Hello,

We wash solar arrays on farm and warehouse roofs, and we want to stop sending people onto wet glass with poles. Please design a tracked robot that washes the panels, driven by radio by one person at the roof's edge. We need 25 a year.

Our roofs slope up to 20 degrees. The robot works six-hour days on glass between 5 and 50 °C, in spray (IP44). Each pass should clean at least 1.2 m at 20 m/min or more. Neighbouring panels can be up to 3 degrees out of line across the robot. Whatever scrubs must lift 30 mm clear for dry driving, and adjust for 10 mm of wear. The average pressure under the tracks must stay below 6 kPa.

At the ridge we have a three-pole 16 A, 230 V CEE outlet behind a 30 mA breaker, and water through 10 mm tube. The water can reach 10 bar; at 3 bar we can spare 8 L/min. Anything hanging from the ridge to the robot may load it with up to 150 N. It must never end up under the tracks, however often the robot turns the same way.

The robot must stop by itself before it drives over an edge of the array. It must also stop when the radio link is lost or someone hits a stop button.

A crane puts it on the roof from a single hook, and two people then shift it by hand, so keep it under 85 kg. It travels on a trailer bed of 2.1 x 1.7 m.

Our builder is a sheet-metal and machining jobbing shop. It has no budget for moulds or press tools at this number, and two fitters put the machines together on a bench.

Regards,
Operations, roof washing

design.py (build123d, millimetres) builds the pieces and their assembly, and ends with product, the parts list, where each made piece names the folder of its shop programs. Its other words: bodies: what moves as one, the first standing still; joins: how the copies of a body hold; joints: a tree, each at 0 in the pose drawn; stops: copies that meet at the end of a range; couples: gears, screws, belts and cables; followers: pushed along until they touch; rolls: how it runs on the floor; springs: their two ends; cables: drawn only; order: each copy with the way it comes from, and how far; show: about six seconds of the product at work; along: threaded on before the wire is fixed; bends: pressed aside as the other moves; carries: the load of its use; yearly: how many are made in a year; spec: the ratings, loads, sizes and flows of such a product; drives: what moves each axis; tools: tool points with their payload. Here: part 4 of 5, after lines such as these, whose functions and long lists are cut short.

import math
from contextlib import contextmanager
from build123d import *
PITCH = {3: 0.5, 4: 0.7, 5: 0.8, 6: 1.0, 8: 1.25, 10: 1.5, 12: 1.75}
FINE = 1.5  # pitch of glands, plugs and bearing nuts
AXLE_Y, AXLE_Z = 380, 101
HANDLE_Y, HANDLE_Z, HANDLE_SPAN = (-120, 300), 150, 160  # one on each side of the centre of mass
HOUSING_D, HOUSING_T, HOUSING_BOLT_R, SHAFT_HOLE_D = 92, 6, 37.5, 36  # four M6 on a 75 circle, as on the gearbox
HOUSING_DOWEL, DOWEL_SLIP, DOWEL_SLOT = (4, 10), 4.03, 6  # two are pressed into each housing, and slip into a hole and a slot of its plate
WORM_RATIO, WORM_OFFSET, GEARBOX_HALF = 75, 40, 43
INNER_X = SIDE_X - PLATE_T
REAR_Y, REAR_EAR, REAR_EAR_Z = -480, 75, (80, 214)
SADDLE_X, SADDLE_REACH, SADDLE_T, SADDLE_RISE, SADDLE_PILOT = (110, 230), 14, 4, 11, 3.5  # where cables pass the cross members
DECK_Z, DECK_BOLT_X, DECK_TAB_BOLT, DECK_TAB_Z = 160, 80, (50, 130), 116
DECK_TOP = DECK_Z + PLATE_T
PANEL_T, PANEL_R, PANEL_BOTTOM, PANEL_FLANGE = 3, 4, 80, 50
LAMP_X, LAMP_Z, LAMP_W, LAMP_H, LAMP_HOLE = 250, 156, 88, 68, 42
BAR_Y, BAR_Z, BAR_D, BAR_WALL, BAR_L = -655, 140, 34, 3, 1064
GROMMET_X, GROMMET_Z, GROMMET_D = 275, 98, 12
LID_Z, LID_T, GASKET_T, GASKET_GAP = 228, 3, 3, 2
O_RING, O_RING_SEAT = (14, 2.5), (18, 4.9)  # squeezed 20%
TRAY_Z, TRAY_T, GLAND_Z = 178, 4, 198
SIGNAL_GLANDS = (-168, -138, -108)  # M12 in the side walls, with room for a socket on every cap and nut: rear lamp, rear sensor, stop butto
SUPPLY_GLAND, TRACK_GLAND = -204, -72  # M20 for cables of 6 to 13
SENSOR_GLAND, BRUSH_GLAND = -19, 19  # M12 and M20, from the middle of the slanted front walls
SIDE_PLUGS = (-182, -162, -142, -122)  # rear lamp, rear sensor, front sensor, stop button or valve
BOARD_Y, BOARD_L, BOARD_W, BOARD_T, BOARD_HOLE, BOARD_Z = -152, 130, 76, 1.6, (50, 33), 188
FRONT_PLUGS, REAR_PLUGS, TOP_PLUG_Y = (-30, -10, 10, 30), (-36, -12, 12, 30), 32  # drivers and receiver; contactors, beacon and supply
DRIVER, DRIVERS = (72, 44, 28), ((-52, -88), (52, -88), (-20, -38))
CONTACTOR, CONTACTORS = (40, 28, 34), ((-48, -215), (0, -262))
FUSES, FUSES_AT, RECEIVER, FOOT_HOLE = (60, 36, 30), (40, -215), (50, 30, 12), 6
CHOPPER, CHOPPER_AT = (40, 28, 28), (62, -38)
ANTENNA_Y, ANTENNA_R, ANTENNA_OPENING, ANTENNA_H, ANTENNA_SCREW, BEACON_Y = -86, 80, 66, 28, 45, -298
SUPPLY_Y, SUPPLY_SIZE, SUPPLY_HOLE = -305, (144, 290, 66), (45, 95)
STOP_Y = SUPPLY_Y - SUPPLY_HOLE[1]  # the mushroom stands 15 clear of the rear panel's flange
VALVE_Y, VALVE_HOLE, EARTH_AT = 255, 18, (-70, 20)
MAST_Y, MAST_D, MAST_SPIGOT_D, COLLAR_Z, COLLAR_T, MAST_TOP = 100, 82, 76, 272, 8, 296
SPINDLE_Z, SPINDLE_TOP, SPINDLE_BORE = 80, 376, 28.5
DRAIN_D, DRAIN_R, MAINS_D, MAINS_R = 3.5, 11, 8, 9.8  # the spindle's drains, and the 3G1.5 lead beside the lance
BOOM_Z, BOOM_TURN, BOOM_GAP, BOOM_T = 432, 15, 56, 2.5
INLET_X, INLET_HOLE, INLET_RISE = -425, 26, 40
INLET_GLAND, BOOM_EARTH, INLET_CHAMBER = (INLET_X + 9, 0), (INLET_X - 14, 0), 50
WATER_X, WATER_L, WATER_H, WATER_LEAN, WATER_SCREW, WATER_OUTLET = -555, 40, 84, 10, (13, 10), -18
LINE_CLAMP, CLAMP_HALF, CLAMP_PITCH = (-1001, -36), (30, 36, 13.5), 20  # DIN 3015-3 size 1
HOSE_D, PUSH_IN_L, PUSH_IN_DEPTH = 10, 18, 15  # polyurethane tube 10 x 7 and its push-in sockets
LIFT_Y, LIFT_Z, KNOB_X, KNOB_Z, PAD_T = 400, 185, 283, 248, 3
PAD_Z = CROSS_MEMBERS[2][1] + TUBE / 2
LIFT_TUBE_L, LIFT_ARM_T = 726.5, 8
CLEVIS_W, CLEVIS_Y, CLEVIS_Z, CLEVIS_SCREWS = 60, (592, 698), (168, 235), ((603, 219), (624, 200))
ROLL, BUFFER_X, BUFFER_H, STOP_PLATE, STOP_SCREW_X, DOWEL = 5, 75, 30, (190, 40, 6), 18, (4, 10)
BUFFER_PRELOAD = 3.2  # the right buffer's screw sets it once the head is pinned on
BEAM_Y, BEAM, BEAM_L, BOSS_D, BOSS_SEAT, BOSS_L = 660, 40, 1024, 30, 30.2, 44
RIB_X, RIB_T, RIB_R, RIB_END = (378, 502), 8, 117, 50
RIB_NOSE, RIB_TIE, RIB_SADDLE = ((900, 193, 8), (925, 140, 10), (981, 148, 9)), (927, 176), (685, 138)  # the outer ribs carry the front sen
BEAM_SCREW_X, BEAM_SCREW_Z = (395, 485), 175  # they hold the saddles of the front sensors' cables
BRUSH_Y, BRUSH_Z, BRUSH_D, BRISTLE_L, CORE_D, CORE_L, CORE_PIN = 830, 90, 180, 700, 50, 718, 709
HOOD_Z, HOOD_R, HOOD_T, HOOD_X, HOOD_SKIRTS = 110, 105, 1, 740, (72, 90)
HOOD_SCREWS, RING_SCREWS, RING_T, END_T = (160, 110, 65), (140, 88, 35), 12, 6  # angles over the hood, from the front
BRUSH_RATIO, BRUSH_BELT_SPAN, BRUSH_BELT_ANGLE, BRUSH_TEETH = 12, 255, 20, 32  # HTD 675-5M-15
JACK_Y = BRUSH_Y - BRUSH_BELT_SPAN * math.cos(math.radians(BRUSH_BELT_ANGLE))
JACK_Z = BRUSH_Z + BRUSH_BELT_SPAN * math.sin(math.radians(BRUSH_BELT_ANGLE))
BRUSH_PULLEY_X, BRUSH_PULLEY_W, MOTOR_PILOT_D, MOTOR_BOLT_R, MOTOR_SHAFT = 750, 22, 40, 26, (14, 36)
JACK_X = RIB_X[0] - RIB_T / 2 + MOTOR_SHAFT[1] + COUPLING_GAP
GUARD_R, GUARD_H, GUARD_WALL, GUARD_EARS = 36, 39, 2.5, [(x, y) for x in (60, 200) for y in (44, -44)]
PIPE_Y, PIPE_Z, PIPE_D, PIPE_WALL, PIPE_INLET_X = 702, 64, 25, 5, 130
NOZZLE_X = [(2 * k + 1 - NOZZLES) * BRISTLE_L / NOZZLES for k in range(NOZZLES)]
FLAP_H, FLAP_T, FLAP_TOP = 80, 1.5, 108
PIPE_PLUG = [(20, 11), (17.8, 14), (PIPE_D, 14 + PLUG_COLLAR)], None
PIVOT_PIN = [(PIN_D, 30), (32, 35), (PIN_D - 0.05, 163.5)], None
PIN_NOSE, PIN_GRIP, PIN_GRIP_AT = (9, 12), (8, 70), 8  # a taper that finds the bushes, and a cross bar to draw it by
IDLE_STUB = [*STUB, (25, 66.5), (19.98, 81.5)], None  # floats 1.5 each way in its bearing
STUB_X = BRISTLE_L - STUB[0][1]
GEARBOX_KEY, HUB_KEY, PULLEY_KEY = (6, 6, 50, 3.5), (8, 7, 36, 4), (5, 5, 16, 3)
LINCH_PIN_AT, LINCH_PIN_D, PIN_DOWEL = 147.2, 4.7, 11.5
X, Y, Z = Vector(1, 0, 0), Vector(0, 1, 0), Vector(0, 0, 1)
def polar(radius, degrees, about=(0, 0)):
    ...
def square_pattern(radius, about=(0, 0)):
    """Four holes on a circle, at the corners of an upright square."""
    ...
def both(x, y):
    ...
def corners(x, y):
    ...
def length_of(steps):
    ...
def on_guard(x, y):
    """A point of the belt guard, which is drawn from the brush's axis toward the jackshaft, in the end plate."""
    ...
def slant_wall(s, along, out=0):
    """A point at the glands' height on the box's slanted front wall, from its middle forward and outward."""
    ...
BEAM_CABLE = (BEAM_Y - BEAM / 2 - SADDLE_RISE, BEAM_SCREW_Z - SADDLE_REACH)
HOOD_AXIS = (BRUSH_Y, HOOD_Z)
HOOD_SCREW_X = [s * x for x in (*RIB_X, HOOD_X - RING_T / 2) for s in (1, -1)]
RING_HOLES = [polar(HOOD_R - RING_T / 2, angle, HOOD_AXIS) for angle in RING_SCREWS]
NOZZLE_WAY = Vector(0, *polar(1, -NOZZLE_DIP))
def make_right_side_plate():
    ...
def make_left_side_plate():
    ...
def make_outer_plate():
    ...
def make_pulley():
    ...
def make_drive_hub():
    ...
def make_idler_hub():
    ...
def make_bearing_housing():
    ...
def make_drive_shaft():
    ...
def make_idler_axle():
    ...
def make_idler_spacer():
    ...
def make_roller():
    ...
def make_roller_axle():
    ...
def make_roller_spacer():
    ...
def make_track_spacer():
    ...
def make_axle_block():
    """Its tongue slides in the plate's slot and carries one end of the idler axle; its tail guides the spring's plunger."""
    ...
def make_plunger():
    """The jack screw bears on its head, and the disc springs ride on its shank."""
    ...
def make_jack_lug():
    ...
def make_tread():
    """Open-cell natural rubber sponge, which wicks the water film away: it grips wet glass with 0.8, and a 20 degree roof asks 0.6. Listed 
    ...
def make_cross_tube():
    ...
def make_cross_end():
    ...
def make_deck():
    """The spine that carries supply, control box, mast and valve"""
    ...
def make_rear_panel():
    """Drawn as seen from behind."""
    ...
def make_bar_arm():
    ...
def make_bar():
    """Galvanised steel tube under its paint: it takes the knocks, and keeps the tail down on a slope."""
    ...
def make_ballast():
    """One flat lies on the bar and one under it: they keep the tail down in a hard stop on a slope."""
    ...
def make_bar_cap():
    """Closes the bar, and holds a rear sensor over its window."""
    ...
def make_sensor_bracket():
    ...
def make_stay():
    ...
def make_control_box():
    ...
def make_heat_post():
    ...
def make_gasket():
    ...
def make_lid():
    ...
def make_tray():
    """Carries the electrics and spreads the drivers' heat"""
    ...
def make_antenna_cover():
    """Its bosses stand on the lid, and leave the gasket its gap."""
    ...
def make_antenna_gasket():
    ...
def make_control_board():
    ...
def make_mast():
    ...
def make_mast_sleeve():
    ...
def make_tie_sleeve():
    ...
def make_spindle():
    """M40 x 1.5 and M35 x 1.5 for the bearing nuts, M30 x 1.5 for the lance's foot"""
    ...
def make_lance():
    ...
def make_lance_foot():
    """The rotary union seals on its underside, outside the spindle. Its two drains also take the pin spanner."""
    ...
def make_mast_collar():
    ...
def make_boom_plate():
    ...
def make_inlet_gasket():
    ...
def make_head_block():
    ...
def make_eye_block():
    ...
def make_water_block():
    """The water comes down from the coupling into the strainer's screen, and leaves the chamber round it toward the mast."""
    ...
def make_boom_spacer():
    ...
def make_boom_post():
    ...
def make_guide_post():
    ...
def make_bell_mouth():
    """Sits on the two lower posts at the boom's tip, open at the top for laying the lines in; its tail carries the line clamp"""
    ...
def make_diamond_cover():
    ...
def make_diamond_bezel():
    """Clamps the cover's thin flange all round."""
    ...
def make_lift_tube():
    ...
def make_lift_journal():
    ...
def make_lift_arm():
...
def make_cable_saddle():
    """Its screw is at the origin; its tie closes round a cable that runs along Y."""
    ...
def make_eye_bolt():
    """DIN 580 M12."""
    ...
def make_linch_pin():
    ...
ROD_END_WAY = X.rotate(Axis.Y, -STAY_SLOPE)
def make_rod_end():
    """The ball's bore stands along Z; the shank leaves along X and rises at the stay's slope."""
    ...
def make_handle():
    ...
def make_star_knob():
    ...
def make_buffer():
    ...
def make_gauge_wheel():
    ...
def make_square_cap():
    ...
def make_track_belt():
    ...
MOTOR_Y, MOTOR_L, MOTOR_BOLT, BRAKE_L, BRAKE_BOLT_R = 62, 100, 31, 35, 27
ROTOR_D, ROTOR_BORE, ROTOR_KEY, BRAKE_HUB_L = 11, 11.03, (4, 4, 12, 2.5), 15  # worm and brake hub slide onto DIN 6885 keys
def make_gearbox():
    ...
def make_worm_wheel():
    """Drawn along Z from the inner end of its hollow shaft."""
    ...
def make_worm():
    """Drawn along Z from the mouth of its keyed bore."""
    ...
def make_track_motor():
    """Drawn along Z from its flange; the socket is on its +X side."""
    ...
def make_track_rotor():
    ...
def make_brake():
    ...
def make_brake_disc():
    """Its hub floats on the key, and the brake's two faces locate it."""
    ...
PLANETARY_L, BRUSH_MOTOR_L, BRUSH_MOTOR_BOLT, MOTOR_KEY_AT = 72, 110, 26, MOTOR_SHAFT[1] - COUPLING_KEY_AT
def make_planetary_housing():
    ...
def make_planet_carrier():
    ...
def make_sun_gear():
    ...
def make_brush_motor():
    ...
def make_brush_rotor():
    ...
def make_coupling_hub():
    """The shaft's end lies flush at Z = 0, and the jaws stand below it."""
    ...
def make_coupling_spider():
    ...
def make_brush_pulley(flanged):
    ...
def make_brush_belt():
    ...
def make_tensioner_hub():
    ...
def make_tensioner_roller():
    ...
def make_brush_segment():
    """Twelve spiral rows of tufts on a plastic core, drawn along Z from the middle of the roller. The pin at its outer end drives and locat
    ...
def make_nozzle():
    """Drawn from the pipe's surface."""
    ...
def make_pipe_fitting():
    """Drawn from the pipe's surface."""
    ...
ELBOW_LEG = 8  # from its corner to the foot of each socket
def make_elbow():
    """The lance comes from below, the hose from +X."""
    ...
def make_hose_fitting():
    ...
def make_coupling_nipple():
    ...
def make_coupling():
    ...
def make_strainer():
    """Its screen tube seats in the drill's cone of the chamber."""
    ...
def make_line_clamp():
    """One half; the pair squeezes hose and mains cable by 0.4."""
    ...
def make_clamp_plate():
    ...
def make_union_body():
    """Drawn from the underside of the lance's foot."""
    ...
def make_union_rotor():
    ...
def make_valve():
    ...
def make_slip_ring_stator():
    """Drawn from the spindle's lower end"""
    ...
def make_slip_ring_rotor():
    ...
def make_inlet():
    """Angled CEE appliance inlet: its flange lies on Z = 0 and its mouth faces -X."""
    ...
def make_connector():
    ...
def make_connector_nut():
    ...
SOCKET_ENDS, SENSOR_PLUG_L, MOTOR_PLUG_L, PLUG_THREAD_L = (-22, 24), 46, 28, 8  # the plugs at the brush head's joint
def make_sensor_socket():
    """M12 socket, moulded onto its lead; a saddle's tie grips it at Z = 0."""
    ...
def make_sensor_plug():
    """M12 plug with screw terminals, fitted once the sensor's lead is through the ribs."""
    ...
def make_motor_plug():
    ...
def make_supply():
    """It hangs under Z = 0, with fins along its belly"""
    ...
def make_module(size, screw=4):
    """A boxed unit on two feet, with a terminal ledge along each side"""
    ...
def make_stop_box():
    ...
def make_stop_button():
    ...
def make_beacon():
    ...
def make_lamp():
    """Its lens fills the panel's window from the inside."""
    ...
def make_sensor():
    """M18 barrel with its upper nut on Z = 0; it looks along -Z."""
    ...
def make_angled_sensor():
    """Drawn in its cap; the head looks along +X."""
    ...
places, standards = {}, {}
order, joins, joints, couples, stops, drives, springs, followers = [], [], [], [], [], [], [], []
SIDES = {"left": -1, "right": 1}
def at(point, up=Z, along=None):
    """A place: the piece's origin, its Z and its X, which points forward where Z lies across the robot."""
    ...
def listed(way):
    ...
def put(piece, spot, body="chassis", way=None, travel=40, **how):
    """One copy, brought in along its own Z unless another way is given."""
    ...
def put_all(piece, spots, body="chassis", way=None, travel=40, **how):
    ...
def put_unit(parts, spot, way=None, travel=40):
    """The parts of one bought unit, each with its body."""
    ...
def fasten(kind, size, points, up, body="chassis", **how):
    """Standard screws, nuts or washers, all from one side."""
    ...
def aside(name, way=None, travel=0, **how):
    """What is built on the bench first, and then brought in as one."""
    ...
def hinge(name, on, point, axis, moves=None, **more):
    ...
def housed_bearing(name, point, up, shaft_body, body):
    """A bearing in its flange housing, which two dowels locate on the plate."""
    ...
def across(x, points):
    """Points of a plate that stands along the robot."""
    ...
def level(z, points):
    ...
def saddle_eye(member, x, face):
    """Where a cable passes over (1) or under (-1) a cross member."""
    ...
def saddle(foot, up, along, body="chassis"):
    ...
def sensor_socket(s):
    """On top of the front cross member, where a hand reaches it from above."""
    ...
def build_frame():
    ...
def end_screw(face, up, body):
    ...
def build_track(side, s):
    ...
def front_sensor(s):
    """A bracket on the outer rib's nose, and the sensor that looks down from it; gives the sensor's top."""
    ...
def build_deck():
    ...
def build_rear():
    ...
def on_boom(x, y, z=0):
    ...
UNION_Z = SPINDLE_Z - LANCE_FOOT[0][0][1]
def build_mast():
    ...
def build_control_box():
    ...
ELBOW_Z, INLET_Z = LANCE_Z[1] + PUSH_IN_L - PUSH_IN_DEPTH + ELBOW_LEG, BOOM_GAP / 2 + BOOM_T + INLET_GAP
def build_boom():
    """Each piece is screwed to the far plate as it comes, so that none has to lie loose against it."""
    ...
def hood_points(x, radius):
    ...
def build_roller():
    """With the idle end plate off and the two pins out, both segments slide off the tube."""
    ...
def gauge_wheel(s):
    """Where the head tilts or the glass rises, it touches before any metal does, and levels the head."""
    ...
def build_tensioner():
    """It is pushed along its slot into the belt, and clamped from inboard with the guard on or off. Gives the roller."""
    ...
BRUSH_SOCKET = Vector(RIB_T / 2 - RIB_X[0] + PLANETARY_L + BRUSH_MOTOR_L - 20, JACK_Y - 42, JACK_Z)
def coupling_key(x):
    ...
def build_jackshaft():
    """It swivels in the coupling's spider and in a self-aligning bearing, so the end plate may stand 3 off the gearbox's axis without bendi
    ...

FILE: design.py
def build_head():
    def end_plate(piece, s, shafts):
        with aside(piece.lower(), s * X, 50):
            put(piece, at((s * (HOOD_X + END_T / 2) - END_T / 2, 0, 0), X), "head")
            for body, axis in shafts.items():
                housed_bearing(f"{body} bearing {s:+d}", (s * HOOD_X, *axis), -s * X, body, "head")
                fasten("Cap screw", "M6x12", across(s * (HOOD_X - HOUSING_T), square_pattern(HOUSING_BOLT_R, axis)), -s * X, "head")
            gauge_wheel(s)
        fasten("Button screw", "M5x16", across(s * (HOOD_X + END_T), RING_HOLES), s * X, "head")
        fasten("Button screw", "M8x16", [(s * (HOOD_X + END_T), PIPE_Y, PIPE_Z)], s * X, "head")

    brush_axis, jack_axis = (BRUSH_Y, BRUSH_Z), (JACK_Y, JACK_Z)
    with aside("brush head", -Z, 70):
        beam = put("Beam", at((0, BEAM_Y, LIFT_Z)), "head")
        boss = put("Pivot boss", at((0, BEAM_Y - BOSS_L / 2, LIFT_Z), Y), "head", travel=50)
        ribs = [put(piece, at((s * x - RIB_T / 2, 0, 0), X), "head", s * X, 150) for piece, x in zip(("Rib", "Outer rib"), RIB_X) for s in (1, -1)]
        joins.extend([beam, piece, "weld"] for piece in [boss, *ribs])  # TIG
        for s in (1, -1):
            joins.append([put("Long bush", at((0, BEAM_Y + s * BOSS_L / 2, LIFT_Z), s * Y), "head", travel=20), boss, "press"])
            joins.append([put("Beam cap", at((s * BEAM_L / 2, BEAM_Y, LIFT_Z), s * X), "head"), beam, "press"])
        with aside("hood", -Z, 150):
            hood = put("Hood", at((0, *HOOD_AXIS)), "head")
            for s in (1, -1):
                put("Hood ring", at((s * (HOOD_X - RING_T / 2) - RING_T / 2, 0, 0), X), "head", s * X)
                for point, way in hood_points(s * (HOOD_X - RING_T / 2), HOOD_R + HOOD_T):
                    fasten("Button screw", "M4x10", [point], way, "head")
            joins.append([put("Splash flap", at((0, BRUSH_Y + HOOD_R, FLAP_TOP - FLAP_H / 2), -Y), "head", travel=10), hood, "glue"])
        for x in HOOD_SCREW_X[:4]:
            for point, way in hood_points(x, math.sqrt(HOOD_R**2 - BUTTON_HEAD[4] ** 2 / 4)):
                fasten("Button screw", "M4x10", [point], -way, "head")
        with aside("spray pipe", X, 2 * HOOD_X):
            put("Spray pipe", at((0, PIPE_Y, PIPE_Z)), "head")
            for s in (1, -1):
                put("Pipe plug", at((s * (HOOD_X - length_of(PIPE_PLUG)), PIPE_Y, PIPE_Z), s * X), "head")
        # Four set screws keep the nozzles' aim, and make the pipe a stiff tie from the ribs to the end plates.
        fasten("Set screw", "M5x8", [(s * x, PIPE_Y, PIPE_Z - PIPE_D / 2 - 8) for x in RIB_X for s in (1, -1)], -Z, "head")
        put_all("Nozzle", [at(Vector(x, PIPE_Y, PIPE_Z) + NOZZLE_WAY * (PIPE_D / 2), NOZZLE_WAY) for x in NOZZLE_X], "head", travel=10)
        put("Pipe fitting", at((PIPE_INLET_X, PIPE_Y - PIPE_D / 2, PIPE_Z), -Y), "head")
        for s in (1, -1):
            for x, out in zip(RIB_X, (-s * X, s * X)):
                put("Rib grommet", at(Vector(s * x, *BEAM_CABLE) + out * (RIB_T / 2), out), "head", travel=12)
            for x in BEAM_SCREW_X:
                saddle(Vector(s * x, BEAM_Y - BEAM / 2, BEAM_SCREW_Z), -Y, Z, "head")
            saddle(Vector(s * (RIB_X[1] + RIB_T / 2), *RIB_SADDLE), s * X, -Z, "head")

        flange_x = RIB_T / 2 - RIB_X[0]
        with aside("brush gearmotor", X, 45):
            _, carrier, sun = put_unit([("Planetary housing", "head"), ("Planet carrier", "jackshaft"), ("Sun gear", "brush rotor")], at((flange_x, *jack_axis), -X, -Y))
            coupling_key(flange_x - MOTOR_KEY_AT)
            motor = put_unit([("Brush motor", "head"), ("Brush rotor", "brush rotor")], at((flange_x + PLANETARY_L, *jack_axis), -X, -Y), X)
            fasten("Cap screw", "M4x14", [(flange_x + PLANETARY_L + 6, JACK_Y + y, JACK_Z + z) for y, z in corners(BRUSH_MOTOR_BOLT, BRUSH_MOTOR_BOLT)], X, "head")
        joins.append([motor[1], sun, "press"])  # the sun gear's clamping hub grips the motor's shaft
        fasten("Cap screw", "M5x16", across(flange_x - RIB_T, square_pattern(MOTOR_BOLT_R, jack_axis)), -X, "head")
        build_jackshaft()

        shafts = {"brush": brush_axis, "jackshaft": jack_axis}
        end_plate("Idle end plate", 1, {"brush": brush_axis})
        build_roller()
        end_screw(Vector(STUB_X + length_of(IDLE_STUB), *brush_axis), X, "brush")  # only keeps the floating ring on; no torque passes it
        end_plate("Drive end plate", -1, shafts)
        pulleys = []
        for piece, keyed, (body, axis) in zip(("Brush pulley", "Flanged pulley"), (Y, -Y), shafts.items()):
            face = Vector(-BRUSH_PULLEY_X - BRUSH_PULLEY_W, *axis)
            put("Pulley spacer", at((-HOOD_X, *axis), -X), body)
            put("Key 5x5x16", at(face + X * (3.5 + PULLEY_KEY[2] / 2) + keyed * (7.5 - PULLEY_KEY[3]), keyed), body, travel=8)
            pulleys.append(put(piece, at((-BRUSH_PULLEY_X, *axis), -X, keyed), body))
            put("Large washer M5", at(face, -X), body)
            fasten("Button screw", "M5x12", [face - X * LARGE_WASHER[5][2]], -X, body)
        toward_jack = Vector(0, *polar(1, 180 - BRUSH_BELT_ANGLE))
        # The endless belt is hooked over the flanged pulley and slid onto the plain one.
        belt = put("Brush belt", at((-BRUSH_PULLEY_X - BRUSH_PULLEY_W / 2, *brush_axis), -X, toward_jack), "head", in_place="wound")
        tensioner = build_tensioner()
        put("Belt guard", at((-HOOD_X - END_T, *brush_axis), -X, toward_jack), "head", travel=50)
        fasten("Black screw", "M4x10", across(-HOOD_X - END_T - 4, [on_guard(*ear) for ear in GUARD_EARS]), -X, "head")
        sensors = {s: front_sensor(s) for s in (1, -1)}

    pin_head = Vector(0, CLEVIS_Y[0] - PIVOT_PIN[0][1][1], LIFT_Z)
    with aside("pivot pin", path=[-Y * 137, Z * 100]):
        pin = put("Pivot pin", at(pin_head, Y, Z), "lift")
        joins.append([put("Dowel 8x70", at(pin_head + Y * PIN_GRIP_AT - Z * (PIN_GRIP[1] / 2)), "lift", travel=50), pin, "press"])
    fasten("Washer", "M16", [(0, CLEVIS_Y[1], LIFT_Z)], Y, "lift")
    joins.append([put("Linch pin", at(pin_head + Y * LINCH_PIN_AT), "lift"), pin, "clamp"])
    # With these three plugs unscrewed and the hose out of its push-in fitting, the head hangs on its pin alone.
    put_all("Sensor plug", [at(sensor_socket(s) + Y * SOCKET_ENDS[1], Y) for s in (1, -1)], travel=12)
    put("Motor plug", at(BRUSH_SOCKET, -Y), "head", travel=12)
    hinge("brush levelling", "lift", (0, BEAM_Y, LIFT_Z), Y, "head", range=[-ROLL, ROLL], holds_by="load")  # the glass tilts it by a gauge wheel, and the buffers bring it back
    stops.extend({"joint": "brush levelling", "at": end, "between": [beam, "Clevis-1"]} for end in (-ROLL, ROLL))
    hinge("brush", "head", (0, *brush_axis), X)  # against the tracks: the bristles sweep water and dirt ahead
    hinge("jackshaft", "head", (-JACK_X, *jack_axis), X)
    couples.append({"follows": "jackshaft", "drive": "brush", "between": pulleys[::-1], "belt": belt})
    couples.append({"follows": "tensioner", "drive": "brush", "between": [tensioner, pulleys[0]], "belt": belt, "crossed": True})
    hinge("brush rotor", "head", (flange_x, *jack_axis), X)
    couples.append({"follows": "brush rotor", "drive": "jackshaft", "ratio": BRUSH_RATIO, "between": [sun, carrier], "unit": True})
    # 0.64 N m through 12:1 at 85% and a 1:1 belt is 6.3 N m at 250 rpm
    drives.append({"joint": "brush", "by": motor, "rated": 6, "peak": 12, "speed": 1500, "brake": False})
    return sensors


def build_head_mount():
    top = CLEVIS_Z[1] + STOP_PLATE[2]
    with aside("clevis", Y, 60):
        put("Clevis", at((0, BEAM_Y, LIFT_Z)), "lift")
        joins.append([put("Dowel 4x12", at((0, CLEVIS_Y[0] + 8, LIFT_Z + PIN_DOWEL), -Y), "lift"), "Clevis-1", "press"])
        put("Stop plate", at((0, BEAM_Y, CLEVIS_Z[1])), "lift")
        fasten("Button screw", "M6x16", level(top, both(STOP_SCREW_X, BEAM_Y)), Z, "lift")
        fasten("Button screw", "M6x12", [(-BUFFER_X, BEAM_Y, top)], Z, "lift")
        put("Buffer", at((-BUFFER_X, BEAM_Y, CLEVIS_Z[1])), "lift", -Z)
        # The drive makes the head 16 N m heavy on the left. The right buffer is locked on the tip of a screw: backed off, it leaves
        # the pivot pin free to go in and out; run down, it presses with 210 N and holds the head level.
        seat = Vector(BUFFER_X, BEAM_Y, CLEVIS_Z[1] - BUFFER_PRELOAD)
        with aside("buffer screw", Z, 20):
            fasten("Hex bolt", "M6x25", [seat + Z * 18], Z, "buffer screw")
            fasten("Thin nut", "M6", [(BUFFER_X, BEAM_Y, top)], Z, "buffer screw", way=-Z)
        put("Buffer", at(seat), "buffer screw", -Z)
    joints.append({"name": "buffer screw", "type": "screw", "on": "lift", "moves": "buffer screw", "at": list(seat), "axis": listed(Z), "pitch": PITCH[6],
                   "range": [0, round(360 * BUFFER_PRELOAD / PITCH[6])]})
    for s in (1, -1):
        fasten("Cap screw", "M8x25", across(s * (CLEVIS_W / 2 + LIFT_ARM_T), CLEVIS_SCREWS), s * X, "lift")


build_frame()
wheels = [build_track(side, s) for side, s in SIDES.items()]
build_deck()
rear_sensors = build_rear()
build_mast()
build_control_box()
build_head_mount()
front_sensors = build_head()
coupling_top, coupling_way = build_boom()


# ---------------------------------------------------------------- cables and hoses

def run(d, *corner_points, finish="black rubber"):
    """A cable from corner to corner, each bent to 3.2 diameters. A body's name among them holds the corners after it."""
    body, way_points = "chassis", []
    for corner in corner_points:
        if isinstance(corner, str):
            body = corner
        else:
            way_points.append((body, Vector(corner)))
    legs = [(b - a).normalized() for (_, a), (_, b) in zip(way_points, way_points[1:])]
    through = [(*way_points[0], legs[0])]
    for (body, corner), coming, going in zip(way_points[1:], legs, legs[1:]):
        reach = 3.2 * d * math.tan(math.radians(coming.get_angle(going)) / 2)
        through += [(body, corner - coming * reach, coming), (body, corner + going * reach, going)]
    through.append((*way_points[-1], legs[-1]))
    return {"d": d, "finish": finish, "through": [[body, listed(point), listed(way)] for body, point, way in through]}


def side_plug(s, y):
    """Straight into a plug at the board's edge."""
    return [(s * x, y, BOARD_Z + 5) for x in (BOARD_L / 2 + 16, BOARD_L / 2)]


def to_board(s, x, gland_y, plug_y):
    """From a corner outside the box, through a signal gland, to its plug."""
    return [(s * x, gland_y, GLAND_Z), (s * 118, gland_y, GLAND_Z), *side_plug(s, plug_y)]


def from_plug(x, row, height):
    """Straight up from a plug in the board's front (1) or rear (-1) row."""
    return [(x, BOARD_Y + row * TOP_PLUG_Y, z) for z in (BOARD_Z + 9, height)]


def through_saddle(member, x, face):
    """From the front to the rear."""
    return [saddle_eye(member, x, face) + Y * reach for reach in (45, -45)]


HYBRID_D, FEED_D = 12, 10  # 3 x 2.5 mm2 with Hall and brake cores; one rubber-sheathed core of 10 mm2


def side_cables(s):
    lamp, rear = zip(SIGNAL_GLANDS[:2], SIDE_PLUGS)
    front, socket, motor_y = front_sensors[s], sensor_socket(s), MOTOR_Y + MOTOR_L - 20 - AXLE_Y
    rib_x, eye_z = RIB_X[1] + RIB_T / 2, RIB_SADDLE[1] + SADDLE_REACH
    over_hood = [(s * (rib_x + 2.5), *polar(HOOD_R + 6, angle, HOOD_AXIS)) for angle in range(45, 146, 20)]
    motor_x, motor_z = INNER_X - GEARBOX_HALF, AXLE_Z + WORM_OFFSET
    terminal_x = FUSES_AT[0] + FUSES[0] / 2 if s > 0 else CONTACTORS[0][0] - CONTACTOR[0] / 2
    return [
        run(4, (s * LAMP_X, REAR_Y + 14, LAMP_Z), (s * LAMP_X, -430, LAMP_Z), (s * 182, -340, 176), (s * 182, -205, 180), *to_board(s, 182, *lamp)),
        run(4, rear_sensors[s], (s * GROMMET_X, BAR_Y, BAR_Z), (s * GROMMET_X, -610, BAR_Z), (s * GROMMET_X, -520, GROMMET_Z), (s * GROMMET_X, -450, GROMMET_Z),
            (s * 218, -390, 150), (s * 218, -200, 180), *to_board(s, 218, *rear)),
        run(4, "head", front, front + Z * 15, *over_hood, (s * (rib_x + SADDLE_RISE), 708, eye_z), (s * (rib_x + SADDLE_RISE), 668, eye_z), (s * 535, *BEAM_CABLE),
            (s * 345, *BEAM_CABLE), (s * 335, BEAM_CABLE[0], 110), "chassis", (s * 170, 612, 100), socket + Y * 100, socket + Y * (SOCKET_ENDS[1] + SENSOR_PLUG_L)),
        run(4, socket + Y * SOCKET_ENDS[0], socket - Y * 45, (s * 115, 330, 119), *through_saddle(1, s * SADDLE_X[1], -1), slant_wall(s, SENSOR_GLAND, 70),
            slant_wall(s, SENSOR_GLAND, -22), (s * 102, -66, 212), (s * 100, SIDE_PLUGS[2] + 10, 212), *side_plug(s, SIDE_PLUGS[2])),
        run(HYBRID_D, (s * (motor_x - 48), motor_y, motor_z), (s * 240, motor_y, motor_z), (s * 240, -170, 182), (s * 240, TRACK_GLAND, GLAND_Z), (s * 88, TRACK_GLAND, GLAND_Z)),
        run(3, (s * (motor_x - 43), motor_y + 10, motor_z), (s * (motor_x - 43), motor_y + 40, motor_z), (s * (motor_x - 32), motor_y + 40, motor_z)),
        run(FEED_D, (s * SUPPLY_SIZE[0] / 2, -300, 135), (s * 200, -300, 135), (s * 200, SUPPLY_GLAND, GLAND_Z), (terminal_x, SUPPLY_GLAND, GLAND_Z)),
        run(3, *from_plug(s * FRONT_PLUGS[3], 1, 220), (s * FRONT_PLUGS[3], -95, 220), (s * FRONT_PLUGS[3], -95, 210), finish="grey plastic"),
    ]


CONNECTOR_Z = INLET_Z + INLET_RISE + 6
HOSE_Y, MAINS_Y = LINE_CLAMP[1] + CLAMP_PITCH / 2, LINE_CLAMP[1] - CLAMP_PITCH / 2
HOSE_END = PUSH_IN_L - PUSH_IN_DEPTH  # from the foot of a push-in socket

# Rails: 230 V, 7 A from the roof's 16 A breaker and 30 mA RCD, by the CEE inlet, a 3G1.5 lead and the slip ring, to the fused power supply.
#   24 V, 62 A from the supply, on two cores of 10 mm2: minus to the fuse block's bus, plus through K1 and K2 and then to the fuse block,
#     where each driver has its own 20 A fuse and its own pair of 2.5 mm2. The robot draws 31 A at rated load, and 51 A with all three drives at their peak.
#   24 V, 5 A from K1's input, by the fuse block's separate way, to the control board; 5 V, 0.5 A from the board's converter for both processors and the receiver.
#   The brake chopper lies on the drivers' side of the contactors, and burns what the motors give back above 27 V.
# Earth: to the boom's stud, and by the slip ring to the deck's stud. Serrated screws carry it on to the head block and the other boom plate,
#   and to cross members, side plates, outer plates and handles; its set screw, to the spindle. The brush head has only 24 V.
# Track motors: each has its driver; one hybrid cable carries phases, Hall sensors and the brake's pair, which the board switches.
# Brush motor: the third driver, by one hybrid cable with phases and Hall sensors, which ends in a sealed plug.
# Edge sensors: four inputs of both processors; the front pair by M12 plugs at the head's joint. Lamps, beacon, valve and contactor coils: low-side switches of the board.
# Stop loop: the 24 V of contactor coils, brakes and valve, 1.2 A, runs in series through the stop button's two contacts, the receiver's two stop relays
#   and the watchdog relay. When any opens, the drives lose power and the brakes close, whatever the main processor does.
#   The receiver opens on the handset's stop or a lost link. The watchdog, a second processor, opens when the main one's pulse fails or a track is driven on over an edge.
cables = [
    *side_cables(1), *side_cables(-1),
    # mains
    run(10, "boom", *(on_boom(*p) for p in ((-1200, -100, 0), (-1028, MAINS_Y, 0), (-970, MAINS_Y, 0), (-850, 30, 14), (-800, 74, 14), (-750, 74, 46),
                                            (-650, 0, CONNECTOR_Z), (INLET_X - 140, 0, CONNECTOR_Z)))),
    run(MAINS_D, "boom", *(on_boom(*p) for p in ((*INLET_GLAND, INLET_Z + 10), (*INLET_GLAND, -23), (-370, -28, -23), (-290, -46, 14), (-150, -76, 14), (-60, -26, 12), (-MAINS_R, -26, 0),
                                                 (-MAINS_R, 140 - BOOM_Z, 0), (-26, SPINDLE_Z + 39 - BOOM_Z, 0)))),
    run(3, "boom", on_boom(BOOM_EARTH[0], 16, INLET_Z + 10), on_boom(BOOM_EARTH[0], 4.7, INLET_Z + 0.5), finish="green plastic"),
    run(MAINS_D, (-40, MAST_Y, 105), (-SADDLE_X[0], MAST_Y, 105), *through_saddle(0, -SADDLE_X[0], -1), (-SADDLE_X[0], -240, 135), (-SUPPLY_SIZE[0] / 2, -240, 135)),
    run(3, (-32, MAST_Y - 24, 110), (-50, MAST_Y - 40, 110), (*EARTH_AT, 125), (*EARTH_AT, DECK_Z - 12), finish="green plastic"),
    # 24 V: K1 to K2, K2 to the fuses, the fuses to the drivers, the chopper, the brush motor
    run(6.5, (-48, -229, 200), (-48, -262, 200), (-20, -262, 200), finish="red plastic"),
    run(6.5, (20, -262, 200), (48, -262, 200), (48, -233, 200), finish="red plastic"),
    run(6, (40, -203, 209), (40, -172, 214), (-52, -172, 214), (-52, -104, 207), finish="red plastic"),
    run(6, (52, -203, 209), (52, -152, 214), (0, -152, 214), (0, -54, 207), finish="red plastic"),
    run(6, (64, -203, 209), (64, -104, 207), finish="red plastic"),
    run(6, (DRIVERS[2][0] + DRIVER[0] / 2, CHOPPER_AT[1], 200), (CHOPPER_AT[0] - CHOPPER[0] / 2, CHOPPER_AT[1], 200), finish="red plastic"),
    run(HYBRID_D, "head", BRUSH_SOCKET - Y * MOTOR_PLUG_L, BRUSH_SOCKET - Y * 55, "chassis", (-212, 435, 240), (-212, 370, 240), (-226, 290, 172), *through_saddle(1, -SADDLE_X[1], 1),
        slant_wall(-1, BRUSH_GLAND, 120), slant_wall(-1, BRUSH_GLAND, -50)),
    # control
    run(3, (-28, -215, 200), (10, -215, 200), finish="red plastic"),

    run(3, *from_plug(REAR_PLUGS[3], -1, 209), (REAR_PLUGS[3], -203, 209), finish="red plastic"),
    run(3, *from_plug(REAR_PLUGS[0], -1, 212), (REAR_PLUGS[0], -207, 212), finish="grey plastic"),
    run(3, *from_plug(REAR_PLUGS[1], -1, 211), (REAR_PLUGS[1], -254, 211), finish="grey plastic"),
    run(4, *from_plug(REAR_PLUGS[2], -1, 220), (40, -268, 216), (0, BEACON_Y, 198), (0, BEACON_Y, LID_Z - 9), finish="grey plastic"),
    run(3, *from_plug(FRONT_PLUGS[1], 1, 214), (FRONT_PLUGS[1], -48, 221.5), (FRONT_PLUGS[1], -48, 210), finish="grey plastic"),
    run(5, *from_plug(FRONT_PLUGS[2], 1, 215), (0, ANTENNA_Y, 215), (0, ANTENNA_Y, LID_Z + LID_T), finish="grey plastic"),
    run(4, (-28, STOP_Y + 14, 190), (-130, STOP_Y + 14, 190), (-228, -280, 195), *to_board(-1, 228, SIGNAL_GLANDS[2], SIDE_PLUGS[3])),
    run(4, (0, VALVE_Y - 36, 210), (0, 190, 210), (120, 190, 218), (180, 100, 215), (185, -78, 213), *to_board(1, 185, SIGNAL_GLANDS[2], SIDE_PLUGS[3])),
    # water
    run(HOSE_D, "boom", *(on_boom(*p) for p in ((-1200, -85, 0), (-1045, HOSE_Y, 0), (-975, HOSE_Y, 0), (-815, 42, -12), (-675, 215, 0))),
        coupling_top + coupling_way * 70, coupling_top - coupling_way * 36),
    run(HOSE_D, "boom", *(on_boom(*p) for p in ((WATER_X + WATER_L / 2 + 6 + HOSE_END, WATER_OUTLET, 0), (-480, WATER_OUTLET, 0), (-420, -44, -8), (-150, -74, -8),
                                                (-56, ELBOW_Z - BOOM_Z, 0), (-ELBOW_LEG - HOSE_END, ELBOW_Z - BOOM_Z, 0)))),
    run(HOSE_D, (0, MAST_Y + 17 + HOSE_END, UNION_Z - 32), (0, 200, UNION_Z - 32), (-115, VALVE_Y, 70), (-115, VALVE_Y, DECK_TOP + 16), (-28 - HOSE_END, VALVE_Y, DECK_TOP + 16)),
    run(HOSE_D, (28 + HOSE_END, VALVE_Y, DECK_TOP + 16), (110, VALVE_Y, DECK_TOP + 16), (190, 310, 250), (262, 335, 190), (190, 380, 70), (PIPE_INLET_X, 540, PIPE_Z),
        "head", (PIPE_INLET_X, PIPE_Y - PIPE_D / 2 - 6 - HOSE_END, PIPE_Z)),
]


def copies(name, piece):
    return [place * piece for place in places[name]]


if __name__ == "__main__":
    assembly = Compound(children=[
        *copies("Right side plate", make_right_side_plate()),  # Right side plate
        *copies("Short bush", make_bush(5)),  # Short bush
        *copies("Cross tube", make_cross_tube()),  # Cross tube
        *copies("Cross end", make_cross_end()),  # Cross end
        *copies("Wear pad", make_wear_pad()),  # Wear pad
        *copies("Lift tube", make_lift_tube()),  # Lift tube
        *copies("Lift arm", make_lift_arm()),  # Lift arm
        *copies("Lift stop", make_lift_stop()),  # Lift stop
        *copies("Lift journal", make_lift_journal()),  # Lift journal
        *copies("Lift lever", make_lift_lever()),  # Lift lever
        *copies("Knob bush", make_knob_bush()),  # Knob bush
        *copies("Height knob", make_star_knob()),  # Height knob
        *copies("Left side plate", make_left_side_plate()),  # Left side plate
        *copies("Cable saddle", make_cable_saddle()),  # Cable saddle
        *copies("Sensor socket", make_sensor_socket()),  # Sensor socket
        *copies("Sensor plug", make_sensor_plug()),  # Sensor plug
        *copies("Motor plug", make_motor_plug()),  # Motor plug
        *copies("Jack lug", make_jack_lug()),  # Jack lug
        *copies("Roller", make_roller()),  # Roller
        *copies("Roller axle", make_roller_axle()),  # Roller axle
        *copies("Inner ring 6001", make_inner_ring(6001)),  # Inner ring 6001
        *copies("Outer ring 6001", make_outer_ring(6001)),  # Outer ring 6001
        *copies("Roller spacer", make_roller_spacer()),  # Roller spacer
        *copies("Track spacer", make_track_spacer()),  # Track spacer
        *copies("Gearbox", make_gearbox()),  # Gearbox
        *copies("Worm", make_worm()),  # Worm
        *copies("Worm wheel", make_worm_wheel()),  # Worm wheel
        *copies("Track motor", make_track_motor()),  # Track motor
        *copies("Track rotor", make_track_rotor()),  # Track rotor
        *copies("Brake", make_brake()),  # Brake
        *copies("Brake disc", make_brake_disc()),  # Brake disc
        *copies("Bearing housing", make_bearing_housing()),  # Bearing housing
        *copies("Inner ring 6004", make_inner_ring(6004)),  # Inner ring 6004
        *copies("Outer ring 6004", make_outer_ring(6004)),  # Outer ring 6004
        *copies("Drive shaft", make_drive_shaft()),  # Drive shaft
        *copies("Drive hub", make_drive_hub()),  # Drive hub
        *copies("Pulley", make_pulley()),  # Pulley
        *copies("Axle block", make_axle_block()),  # Axle block
        *copies("Plunger", make_plunger()),  # Plunger
        *copies("Disc stack", make_disc_stack()),  # Disc stack
        *copies("Idler hub", make_idler_hub()),  # Idler hub
        *copies("Idler axle", make_idler_axle()),  # Idler axle
        *copies("Idler spacer", make_idler_spacer()),  # Idler spacer
        *copies("Track belt", make_track_belt()),  # Track belt
        *copies("Tread", make_tread()),  # Tread
        *copies("Outer plate", make_outer_plate()),  # Outer plate
        *copies("Handle", make_handle()),  # Handle
        *copies("Deck", make_deck()),  # Deck
        *copies("Power supply", make_supply()),  # Power supply
        *copies("Stop box", make_stop_box()),  # Stop box
        *copies("Stop button", make_stop_button()),  # Stop button
        *copies("Water valve", make_valve()),  # Water valve
        *copies("Rear panel", make_rear_panel()),  # Rear panel
        *copies("Signal lamp", make_lamp()),  # Signal lamp
        *copies("Grommet", make_grommet(PANEL_T)),  # Grommet
        *copies("Rib grommet", make_grommet(RIB_T)),  # Rib grommet
        *copies("Bar arm", make_bar_arm()),  # Bar arm
        *copies("Sensor bracket", make_sensor_bracket()),  # Sensor bracket
        *copies("Rear edge sensor", make_angled_sensor()),  # Rear edge sensor
        *copies("Sensor nut", make_nut(18, 4)),  # Sensor nut
        *copies("Ballast", make_ballast()),  # Ballast
        *copies("Bar", make_bar()),  # Bar
        *copies("Bar cap", make_bar_cap()),  # Bar cap
        *copies("Mast", make_mast()),  # Mast
        *copies("Inner ring 6008", make_inner_ring(6008)),  # Inner ring 6008
        *copies("Outer ring 6008", make_outer_ring(6008)),  # Outer ring 6008
        *copies("Spindle", make_spindle()),  # Spindle
        *copies("Mast sleeve", make_mast_sleeve()),  # Mast sleeve
        *copies("Bearing nut M40", make_bearing_nut(40, 58, 11)),  # Bearing nut M40
        *copies("Mast seal", make_ring(44.4, 68.2, 8)),  # Mast seal
        *copies("Slot grommet", make_slot_grommet()),  # Slot grommet
        *copies("Lance foot", make_lance_foot()),  # Lance foot
        *copies("Lance", make_lance()),  # Lance
        *copies("Stay", make_stay()),  # Stay
        *copies("Rod end", make_rod_end()),  # Rod end
        *copies("Tie sleeve", make_tie_sleeve()),  # Tie sleeve
        *copies("Mast collar", make_mast_collar()),  # Mast collar
        *copies("Slip ring stator", make_slip_ring_stator()),  # Slip ring stator
        *copies("Slip ring rotor", make_slip_ring_rotor()),  # Slip ring rotor
        *copies("Union body", make_union_body()),  # Union body
        *copies("Union rotor", make_union_rotor()),  # Union rotor
        *copies("Control box", make_control_box()),  # Control box
        *copies("O-ring", make_o_ring(*O_RING)),  # O-ring
        *copies("Heat post", make_heat_post()),  # Heat post
        *copies("Insert M4", make_ring(4, 5, 8, -8)),  # Insert M4
        *copies("Gland M12", make_gland(12)),  # Gland M12
        *copies("Gland nut M12", make_gland_nut(12)),  # Gland nut M12
        *copies("Gland M16", make_gland(16)),  # Gland M16
        *copies("Gland nut M16", make_gland_nut(16)),  # Gland nut M16
        *copies("Gland M20", make_gland(20)),  # Gland M20
        *copies("Gland nut M20", make_gland_nut(20)),  # Gland nut M20
        *copies("Tray", make_tray()),  # Tray
        *copies("Standoff M3", make_ring(3, 4.2, 10)),  # Standoff M3
        *copies("Control board", make_control_board()),  # Control board
        *copies("Motor driver", make_module(DRIVER)),  # Motor driver
        *copies("Contactor", make_module(CONTACTOR)),  # Contactor
        *copies("Fuse block", make_module(FUSES)),  # Fuse block
        *copies("Brake chopper", make_module(CHOPPER)),  # Brake chopper
        *copies("Gasket", make_gasket()),  # Gasket
        *copies("Lid", make_lid()),  # Lid
        *copies("Radio receiver", make_module(RECEIVER, 3)),  # Radio receiver
        *copies("Antenna gasket", make_antenna_gasket()),  # Antenna gasket
        *copies("Antenna cover", make_antenna_cover()),  # Antenna cover
        *copies("Beacon", make_beacon()),  # Beacon
        *copies("Clevis", make_clevis()),  # Clevis
        *copies("Dowel 4x12", make_dowel(4, 12)),  # Dowel 4x12
        *copies("Dowel 4x10", make_dowel(*HOUSING_DOWEL)),  # Dowel 4x10
        *copies("Dowel 8x70", make_dowel(*PIN_GRIP)),  # Dowel 8x70
        *copies("Stop plate", make_stop_plate()),  # Stop plate
        *copies("Buffer", make_buffer()),  # Buffer
        *copies("Beam", make_beam()),  # Beam
        *copies("Pivot boss", make_pivot_boss()),  # Pivot boss
        *copies("Rib", make_rib()),  # Rib
        *copies("Outer rib", make_outer_rib()),  # Outer rib
        *copies("Long bush", make_bush(17)),  # Long bush
        *copies("Beam cap", make_square_cap()),  # Beam cap
        *copies("Hood", make_hood()),  # Hood
        *copies("Hood ring", make_hood_ring()),  # Hood ring
        *copies("Splash flap", make_splash_flap()),  # Splash flap
        *copies("Spray pipe", make_spray_pipe()),  # Spray pipe
        *copies("Nozzle", make_nozzle()),  # Nozzle
        *copies("Pipe fitting", make_pipe_fitting()),  # Pipe fitting
        *copies("Hose fitting", make_hose_fitting()),  # Hose fitting
        *copies("Planetary housing", make_planetary_housing()),  # Planetary housing
        *copies("Planet carrier", make_planet_carrier()),  # Planet carrier
        *copies("Sun gear", make_sun_gear()),  # Sun gear
        *copies("Brush motor", make_brush_motor()),  # Brush motor
        *copies("Brush rotor", make_brush_rotor()),  # Brush rotor
        *copies("Jackshaft", make_jackshaft()),  # Jackshaft
        *copies("Coupling hub", make_coupling_hub()),  # Coupling hub
        *copies("Coupling spider", make_coupling_spider()),  # Coupling spider
        *copies("Jackshaft housing", make_jackshaft_housing()),  # Jackshaft housing
        *copies("Inner ring 2204", make_inner_ring(2204)),  # Inner ring 2204
        *copies("Outer ring 2204", make_outer_ring(2204)),  # Outer ring 2204
        *copies("Idle end plate", make_idle_end_plate()),  # Idle end plate
        *copies("Pipe plug", make_pipe_plug()),  # Pipe plug
        *copies("Gauge wheel", make_gauge_wheel()),  # Gauge wheel
        *copies("Shoulder screw", make_shoulder_screw()),  # Shoulder screw
        *copies("Brush tube", make_brush_tube()),  # Brush tube
        *copies("Brush segment", make_brush_segment()),  # Brush segment
        *copies("Idle stub", make_idle_stub()),  # Idle stub
        *copies("Spring pin", make_spring_pin(6, 50)),  # Spring pin
        *copies("Drive stub", make_drive_stub()),  # Drive stub
        *copies("Drive end plate", make_drive_end_plate()),  # Drive end plate
        *copies("Pulley spacer", make_pulley_spacer()),  # Pulley spacer
        *copies("Brush pulley", make_brush_pulley(flanged=False)),  # Brush pulley
        *copies("Flanged pulley", make_brush_pulley(flanged=True)),  # Flanged pulley
        *copies("Brush belt", make_brush_belt()),  # Brush belt
        *copies("Tensioner hub", make_tensioner_hub()),  # Tensioner hub
        *copies("Tensioner roller", make_tensioner_roller()),  # Tensioner roller
        *copies("Belt guard", make_belt_guard()),  # Belt guard
        *copies("Front edge sensor", make_sensor()),  # Front edge sensor
        *copies("Pivot pin", make_pivot_pin()),  # Pivot pin
        *copies("Linch pin", make_linch_pin()),  # Linch pin
        *copies("Head block", make_head_block()),  # Head block
        *copies("Bearing nut M35", make_bearing_nut(35, 52, 9)),  # Bearing nut M35
        *copies("Spindle cap", make_spindle_cap()),  # Spindle cap
        *copies("Hose elbow", make_elbow()),  # Hose elbow
        *copies("Boom plate", make_boom_plate()),  # Boom plate
        *copies("Eye block", make_eye_block()),  # Eye block
        *copies("Eye bolt", make_eye_bolt()),  # Eye bolt
        *copies("Boom spacer", make_boom_spacer()),  # Boom spacer
        *copies("Boom post", make_boom_post()),  # Boom post
        *copies("Guide post", make_guide_post()),  # Guide post
        *copies("Bell mouth", make_bell_mouth()),  # Bell mouth
        *copies("Line clamp", make_line_clamp()),  # Line clamp
        *copies("Clamp plate", make_clamp_plate()),  # Clamp plate
        *copies("Water block", make_water_block()),  # Water block
        *copies("Coupling nipple", make_coupling_nipple()),  # Coupling nipple
        *copies("Strainer", make_strainer()),  # Strainer
        *copies("Diamond cover", make_diamond_cover()),  # Diamond cover
        *copies("Diamond bezel", make_diamond_bezel()),  # Diamond bezel
        *copies("Inlet gasket", make_inlet_gasket()),  # Inlet gasket
        *copies("Mains inlet", make_inlet()),  # Mains inlet
        *copies("Hose coupling", make_coupling()),  # Hose coupling
        *copies("Mains connector", make_connector()),  # Mains connector
        *copies("Connector nut", make_connector_nut()),  # Connector nut
        *copies("Black screw M4x10", make_button_screw(4, 10)),  # Black screw M4x10
        *copies("Black screw M6x16", make_button_screw(6, 16)),  # Black screw M6x16
        *copies("Button screw M4x6", make_button_screw(4, 6)),  # Button screw M4x6
        *copies("Button screw M4x8", make_button_screw(4, 8)),  # Button screw M4x8
        *copies("Button screw M4x10", make_button_screw(4, 10)),  # Button screw M4x10
        *copies("Button screw M4x12", make_button_screw(4, 12)),  # Button screw M4x12
        *copies("Button screw M5x10", make_button_screw(5, 10)),  # Button screw M5x10
        *copies("Button screw M5x12", make_button_screw(5, 12)),  # Button screw M5x12
        *copies("Button screw M5x16", make_button_screw(5, 16)),  # Button screw M5x16
        *copies("Button screw M6x12", make_button_screw(6, 12)),  # Button screw M6x12
        *copies("Button screw M6x16", make_button_screw(6, 16)),  # Button screw M6x16
        *copies("Button screw M8x16", make_button_screw(8, 16)),  # Button screw M8x16
        *copies("Button screw M8x20", make_button_screw(8, 20)),  # Button screw M8x20
        *copies("Button screw M8x25", make_button_screw(8, 25)),  # Button screw M8x25
        *copies("Button screw M8x35", make_button_screw(8, 35)),  # Button screw M8x35
        *copies("Cap screw M3x6", make_cap_screw(3, 6)),  # Cap screw M3x6
        *copies("Cap screw M4x14", make_cap_screw(4, 14)),  # Cap screw M4x14
        *copies("Cap screw M4x40", make_cap_screw(4, 40)),  # Cap screw M4x40
        *copies("Cap screw M5x16", make_cap_screw(5, 16)),  # Cap screw M5x16
        *copies("Cap screw M6x12", make_cap_screw(6, 12)),  # Cap screw M6x12
        *copies("Cap screw M6x20", make_cap_screw(6, 20)),  # Cap screw M6x20
        *copies("Cap screw M6x25", make_cap_screw(6, 25)),  # Cap screw M6x25
        *copies("Cap screw M8x25", make_cap_screw(8, 25)),  # Cap screw M8x25
        *copies("Cap screw M8x100", make_cap_screw(8, 100)),  # Cap screw M8x100
        *copies("Cap screw M8x140", make_cap_screw(8, 140)),  # Cap screw M8x140
        *copies("Heavy washer M8", make_ring(*HEAVY_WASHER)),  # Heavy washer M8
        *copies("Hex bolt M6x25", make_hex_bolt(6, 25)),  # Hex bolt M6x25
        *copies("Hex bolt M8x20", make_hex_bolt(8, 20)),  # Hex bolt M8x20
        *copies("Hex bolt M8x70", make_hex_bolt(8, 70)),  # Hex bolt M8x70
        *copies("Key 4x4x12", make_key(ROTOR_KEY)),  # Key 4x4x12
        *copies("Key 5x5x16", make_key(PULLEY_KEY)),  # Key 5x5x16
        *copies("Key 6x6x50", make_key(GEARBOX_KEY)),  # Key 6x6x50
        *copies("Key 8x7x36", make_key(HUB_KEY)),  # Key 8x7x36
        *copies("Large washer M5", make_ring(*LARGE_WASHER[5])),  # Large washer M5
        *copies("Large washer M8", make_ring(*LARGE_WASHER[8])),  # Large washer M8
        *copies("Lock nut M5", make_lock_nut(5)),  # Lock nut M5
        *copies("Lock nut M6", make_lock_nut(6)),  # Lock nut M6
        *copies("Lock nut M8", make_lock_nut(8)),  # Lock nut M8
        *copies("Nut M8", make_nut(8, NUT_H[8])),  # Nut M8
        *copies("Nut M10", make_nut(10, NUT_H[10])),  # Nut M10
        *copies("Serrated nut M6", make_nut(6, 6)),  # Serrated nut M6
        *copies("Serrated screw M6x14", make_serrated_screw(6, 14)),  # Serrated screw M6x14
        *copies("Serrated screw M6x16", make_serrated_screw(6, 16)),  # Serrated screw M6x16
        *copies("Serrated screw M8x12", make_serrated_screw(8, 12)),  # Serrated screw M8x12
        *copies("Serrated screw M8x20", make_serrated_screw(8, 20)),  # Serrated screw M8x20
        *copies("Set screw M4x6", make_set_screw(4, 6)),  # Set screw M4x6
        *copies("Set screw M4x8", make_set_screw(4, 8)),  # Set screw M4x8
        *copies("Set screw M5x8", make_set_screw(5, 8)),  # Set screw M5x8
        *copies("Set screw M6x6", make_set_screw(6, 6)),  # Set screw M6x6
        *copies("Set screw M6x16", make_set_screw(6, 16)),  # Set screw M6x16
        *copies("Tapping screw 2.9x9.5", make_tapping_screw(2.9, 9.5)),  # Tapping screw 2.9x9.5
        *copies("Tapping screw 4.2x9.5", make_tapping_screw(4.2, 9.5)),  # Tapping screw 4.2x9.5
        *copies("Thin nut M6", make_nut(6, 3)),  # Thin nut M6
        *copies("Thin nut M8", make_nut(8, 4)),  # Thin nut M8
        *copies("Thin nut M10", make_nut(10, 5)),  # Thin nut M10
        *copies("Washer M6", make_ring(*WASHER[6])),  # Washer M6
        *copies("Washer M16", make_ring(*WASHER[16])),  # Washer M16
        *copies("Wing screw M6x50", make_wing_screw(6, 50)),  # Wing screw M6x50
    ])


def made(name, material, finish, **more):
    return {name: {"folder": name.lower().replace(" ", "_"), "material": material, "finish": finish, **more}}


def bought(name, what, finish, grams, *threads, **more):
    return {name: {"bought": what, "finish": finish, "grams": grams, **({"threads": list(threads)} if threads else {}), **more}}


def sealed_bearing(size, grams, kind="ball"):
    bore_d, _, outside, width = BEARING[size]
    what = f"sealed {kind} bearing {size} 2RS, {bore_d} x {outside} x {width}"
    return {**bought(f"Inner ring {size}", what, STEEL, round(grams / 3)), **bought(f"Outer ring {size}", what, STEEL, round(2 * grams / 3))}


def serrated_screw(d, length, grams):
    return bought(f"Serrated screw M{d}x{length}", f"stainless button head screw M{d} x {length} with serrated flange", STEEL, grams, thread(d, ORIGIN, -Z, length, male=True))


def thread(d, start, way, length, pitch=None, male=False):
    return {"male": male, "d": d, "pitch": pitch or PITCH[d], "from": list(Vector(start)), "to": list(Vector(start) + way * length)}


AL, SHEET, HARD_AL, STAINLESS, ACETAL = "aluminium 6061-T6", "aluminium 5052-H32", "aluminium 7075-T6", "stainless steel 303", "acetal (POM)"
WELDABLE, MILD = "stainless steel 304", "mild steel S235"
BLACK, BLUE, BRIGHT, STEEL, PLASTIC = "#16181d paint", "#22349c paint", "aluminium", "stainless steel", "black plastic"
GEARBOX = "worm gearbox size 40, 75:1, hollow shaft 20, lip seals"
TRACK_MOTOR = "brushless motor 24 V 200 W 3000 rpm with Hall sensors, IP65"
BRAKE = "enclosed spring-applied brake 24 V 8 W 2 N m with flange O-ring and potted lead, IP66"
BRUSH_MOTOR = "brushless motor 60 frame, 24 V 200 W 3000 rpm with Hall sensors, IP65"
PLANETARY = "planetary gearbox 62, 12:1"
SLIP_RING = "through-bore slip ring 35 mm, 3 x 16 A 230 V, IP65"
UNION = "rotary union, rotor G1/4 with O-ring, push-in port for 10 mm tube, 10 bar"
TENSION_ROLLER = "tension roller 28 x 18 on two sealed bearings, hub tapped M8"
COUPLING = "flexible jaw coupling size 14, 30 x 50, bores 14 with keyways, 98 Shore A spider, 12.5 N m rated and 25 peak"
STOP = "emergency stop button in box, two break contacts, IP65"
SENSOR = "ultrasonic sensor M18 x 1, 24 V, IP67"
ORIGIN = (0, 0, 0)

pieces = {
    **made("Right side plate", SHEET, BLUE), **made("Left side plate", SHEET, BLUE), **made("Outer plate", AL, BLACK),
    **made("Pulley", ACETAL, "white plastic"), **made("Roller", ACETAL, "white plastic"), **made("Tread", "foam", "#efe4c8 plastic"),
    **made("Drive hub", AL, BRIGHT), **made("Idler hub", AL, BRIGHT), **made("Bearing housing", AL, BRIGHT),
    **made("Drive shaft", STAINLESS, STEEL), **made("Idler axle", HARD_AL, BRIGHT), **made("Idler spacer", AL, BRIGHT),
    **made("Roller axle", HARD_AL, BRIGHT), **made("Roller spacer", AL, BRIGHT), **made("Track spacer", AL, BRIGHT), **made("Axle block", AL, BRIGHT), **made("Jack lug", AL, BRIGHT),
    **made("Cross tube", AL, BRIGHT), **made("Cross end", AL, BRIGHT), **made("Deck", AL, BLACK), **made("Rear panel", SHEET, BLACK),
    **made("Bar arm", AL, BLACK), **made("Bar", MILD, "#ff3c14 paint"), **made("Ballast", MILD, BLACK), **made("Sensor bracket", SHEET, BLACK), **made("Stay", AL, "#3a3f45 paint"),
    **made("Control box", "PA12", "#74401a paint"), **made("Gasket", "foam", "black rubber"), **made("Lid", AL, "#2c3438 paint"), **made("Tray", AL, BRIGHT),
    **made("Antenna cover", "PA12", "#2a5cc8 paint"), **made("Antenna gasket", "foam", "black rubber"), **made("Heat post", AL, BRIGHT), **made("Control board", "FR4", "green plastic"),
    **made("Mast", AL, BLACK), **made("Mast sleeve", AL, BRIGHT), **made("Tie sleeve", AL, BLACK), **made("Spindle", HARD_AL, BRIGHT), **made("Mast collar", AL, BLACK),
    **made("Boom plate", AL, BLACK), **made("Head block", AL, BLACK), **made("Eye block", AL, BRIGHT), **made("Water block", AL, BLACK),
    **made("Boom spacer", AL, BLACK), **made("Boom post", AL, BLACK), **made("Diamond cover", "PA12", "#2a5cc8 paint"), **made("Diamond bezel", AL, BRIGHT),
    **made("Lift tube", AL, BLACK), **made("Lift journal", AL, BLACK), **made("Lift arm", AL, BLACK), **made("Lift lever", AL, BLACK),
    **made("Knob bush", "phosphor bronze", "bronze"), **made("Wear pad", WELDABLE, STEEL), **made("Clevis", AL, BLACK), **made("Stop plate", AL, "#3a3f45 paint"),
    **made("Pivot boss", AL, BLACK), **made("Pivot pin", STAINLESS, STEEL), **made("Beam", AL, BLACK), **made("Rib", AL, BLACK),
    **made("Hood", SHEET, BRIGHT), **made("Hood ring", AL, BRIGHT), **made("Idle end plate", AL, BRIGHT), **made("Drive end plate", AL, BLACK),
    **made("Belt guard", "PA12", PLASTIC), **made("Spray pipe", AL, BRIGHT), **made("Splash flap", "rubber EPDM", "black rubber"),
    **made("Brush tube", AL, BRIGHT), **made("Idle stub", STAINLESS, STEEL), **made("Drive stub", STAINLESS, STEEL), **made("Jackshaft", HARD_AL, BRIGHT),
    **made("Pulley spacer", AL, BRIGHT), **made("Pipe plug", AL, BRIGHT), **made("Lift stop", AL, BLACK), **made("Bar cap", ACETAL, PLASTIC),
    **made("Lance", WELDABLE, STEEL), **made("Lance foot", WELDABLE, STEEL), **made("Guide post", AL, BLACK), **made("Inlet gasket", "rubber EPDM", "black rubber"),
    **made("Plunger", STAINLESS, STEEL), **made("Outer rib", AL, BLACK), **made("Jackshaft housing", AL, BRIGHT), **made("Bell mouth", "PA12", PLASTIC),

    **{name: {"bought": standard, "finish": "black stainless steel" if name.startswith("Black") else STEEL} for name, standard in standards.items()},
    **{f"Gland M{d}": {"bought": f"GLAND M{d}", "finish": PLASTIC} for d in (12, 16)},
    **bought("Gland nut M12", "polyamide gland lock nut M12 x 1.5", PLASTIC, 1, thread(12, ORIGIN, Z, 5, FINE)),
    **bought("Gland nut M16", "polyamide gland lock nut M16 x 1.5", PLASTIC, 2, thread(16, ORIGIN, Z, 5, FINE)),
    **bought("Gland M20", "polyamide cable gland M20 x 1.5 for 6 to 13 mm, IP68", PLASTIC, 11, thread(20, ORIGIN, -Z, 8, FINE, True)),
    **bought("Gland nut M20", "polyamide gland lock nut M20 x 1.5", PLASTIC, 2, thread(20, ORIGIN, Z, 5, FINE)),
    **serrated_screw(6, 14, 5), **serrated_screw(6, 16, 5), **serrated_screw(8, 12, 10), **serrated_screw(8, 20, 12),
    **bought("Serrated nut M6", "stainless nut M6 with a serrated face", STEEL, 3, thread(6, ORIGIN, Z, 6)),
    **bought("Wing screw M6x50", "stainless wing screw DIN 316 M6 x 50", STEEL, 17, thread(6, ORIGIN, -Z, 50, male=True)),
    **bought("Shoulder screw", "shoulder screw ISO 7379, 8 x 20, M6", STEEL, 15, thread(6, ORIGIN, -Z, 11, male=True)),
    "Insert M4": {"bought": "INSERT M4x8"}, "Standoff M3": {"bought": "STANDOFF M3x10"},
    **{f"Dowel {size}": {"bought": f"ISO2338 {size}", "finish": STEEL} for size in ("4x10", "4x12", "8x70")}, "O-ring": {"bought": "ORING 14x2.5", "material": "rubber EPDM"},
    **bought("Spring pin", "stainless spring pin ISO 8752, 6 x 50", STEEL, 7),
    **sealed_bearing(6001, 22), **sealed_bearing(6004, 69), **sealed_bearing(6008, 190), **sealed_bearing(2204, 140, "self-aligning ball"),
    **bought("Mast seal", "shaft seal 45 x 68 x 8", "black rubber", 20, material="rubber NBR"),
    **bought("Bearing nut M40", "bearing nut KMK 8 with locking insert", STEEL, 85, thread(40, ORIGIN, Z, 11, FINE)),
    **bought("Bearing nut M35", "bearing nut KMK 7 with locking insert", STEEL, 60, thread(35, ORIGIN, Z, 9, FINE)),
    **bought("Large washer M8", "washer ISO 7093, 8.4 x 24 x 2", STEEL, 6),
    **bought("Large washer M5", "washer 5.3 x 20 x 1.5", STEEL, 3), **bought("Heavy washer M8", "washer DIN 6340, 8.4 x 23 x 4", STEEL, 11),
    **bought("Key 8x7x36", "parallel key DIN 6885 A 8 x 7 x 36", STEEL, 15), **bought("Key 6x6x50", "parallel key DIN 6885 A 6 x 6 x 50", STEEL, 14),
    **bought("Key 5x5x16", "parallel key DIN 6885 A 5 x 5 x 16", STEEL, 3), **bought("Key 4x4x12", "parallel key DIN 6885 A 4 x 4 x 12", STEEL, 1.4),
    **bought("Short bush", "flanged polymer bush 16 x 18 x 5", "grey plastic", 1, material=ACETAL), **bought("Long bush", "flanged polymer bush 16 x 18 x 17", "grey plastic", 2, material=ACETAL),
    **bought("Rod end", "rod end M8, male, with misalignment spacers", STEEL, 35, thread(8, ROD_END_WAY * 13, ROD_END_WAY, 29, male=True)),
    **bought("Handle", "bow handle 160, aluminium", BRIGHT, 65, *(thread(6, (s * HANDLE_SPAN / 2, 0, 0), Z, 14) for s in (1, -1))),
    **bought("Height knob", "star knob 42 with stainless M10 x 100 stud", PLASTIC, 75, thread(10, ORIGIN, -Z, KNOB_Z - PAD_Z - PAD_T - 2, male=True)),
    **bought("Buffer", "rubber buffer 25 x 30, M6, 65 N/mm", "black rubber", 25, thread(6, ORIGIN, -Z, 8), material="rubber NR"),
    **bought("Linch pin", "linch pin 4.5, spring clip with pull ring", STEEL, 8), **bought("Eye bolt", "lifting eye DIN 580 M12", "#e0202c paint", 180, thread(12, ORIGIN, -Z, 20.5, male=True)),
    **bought("Gauge wheel", "apparatus wheel 60 x 20 with soft non-marking tyre, plain bore 8", "grey plastic", 40, material="PA6"),
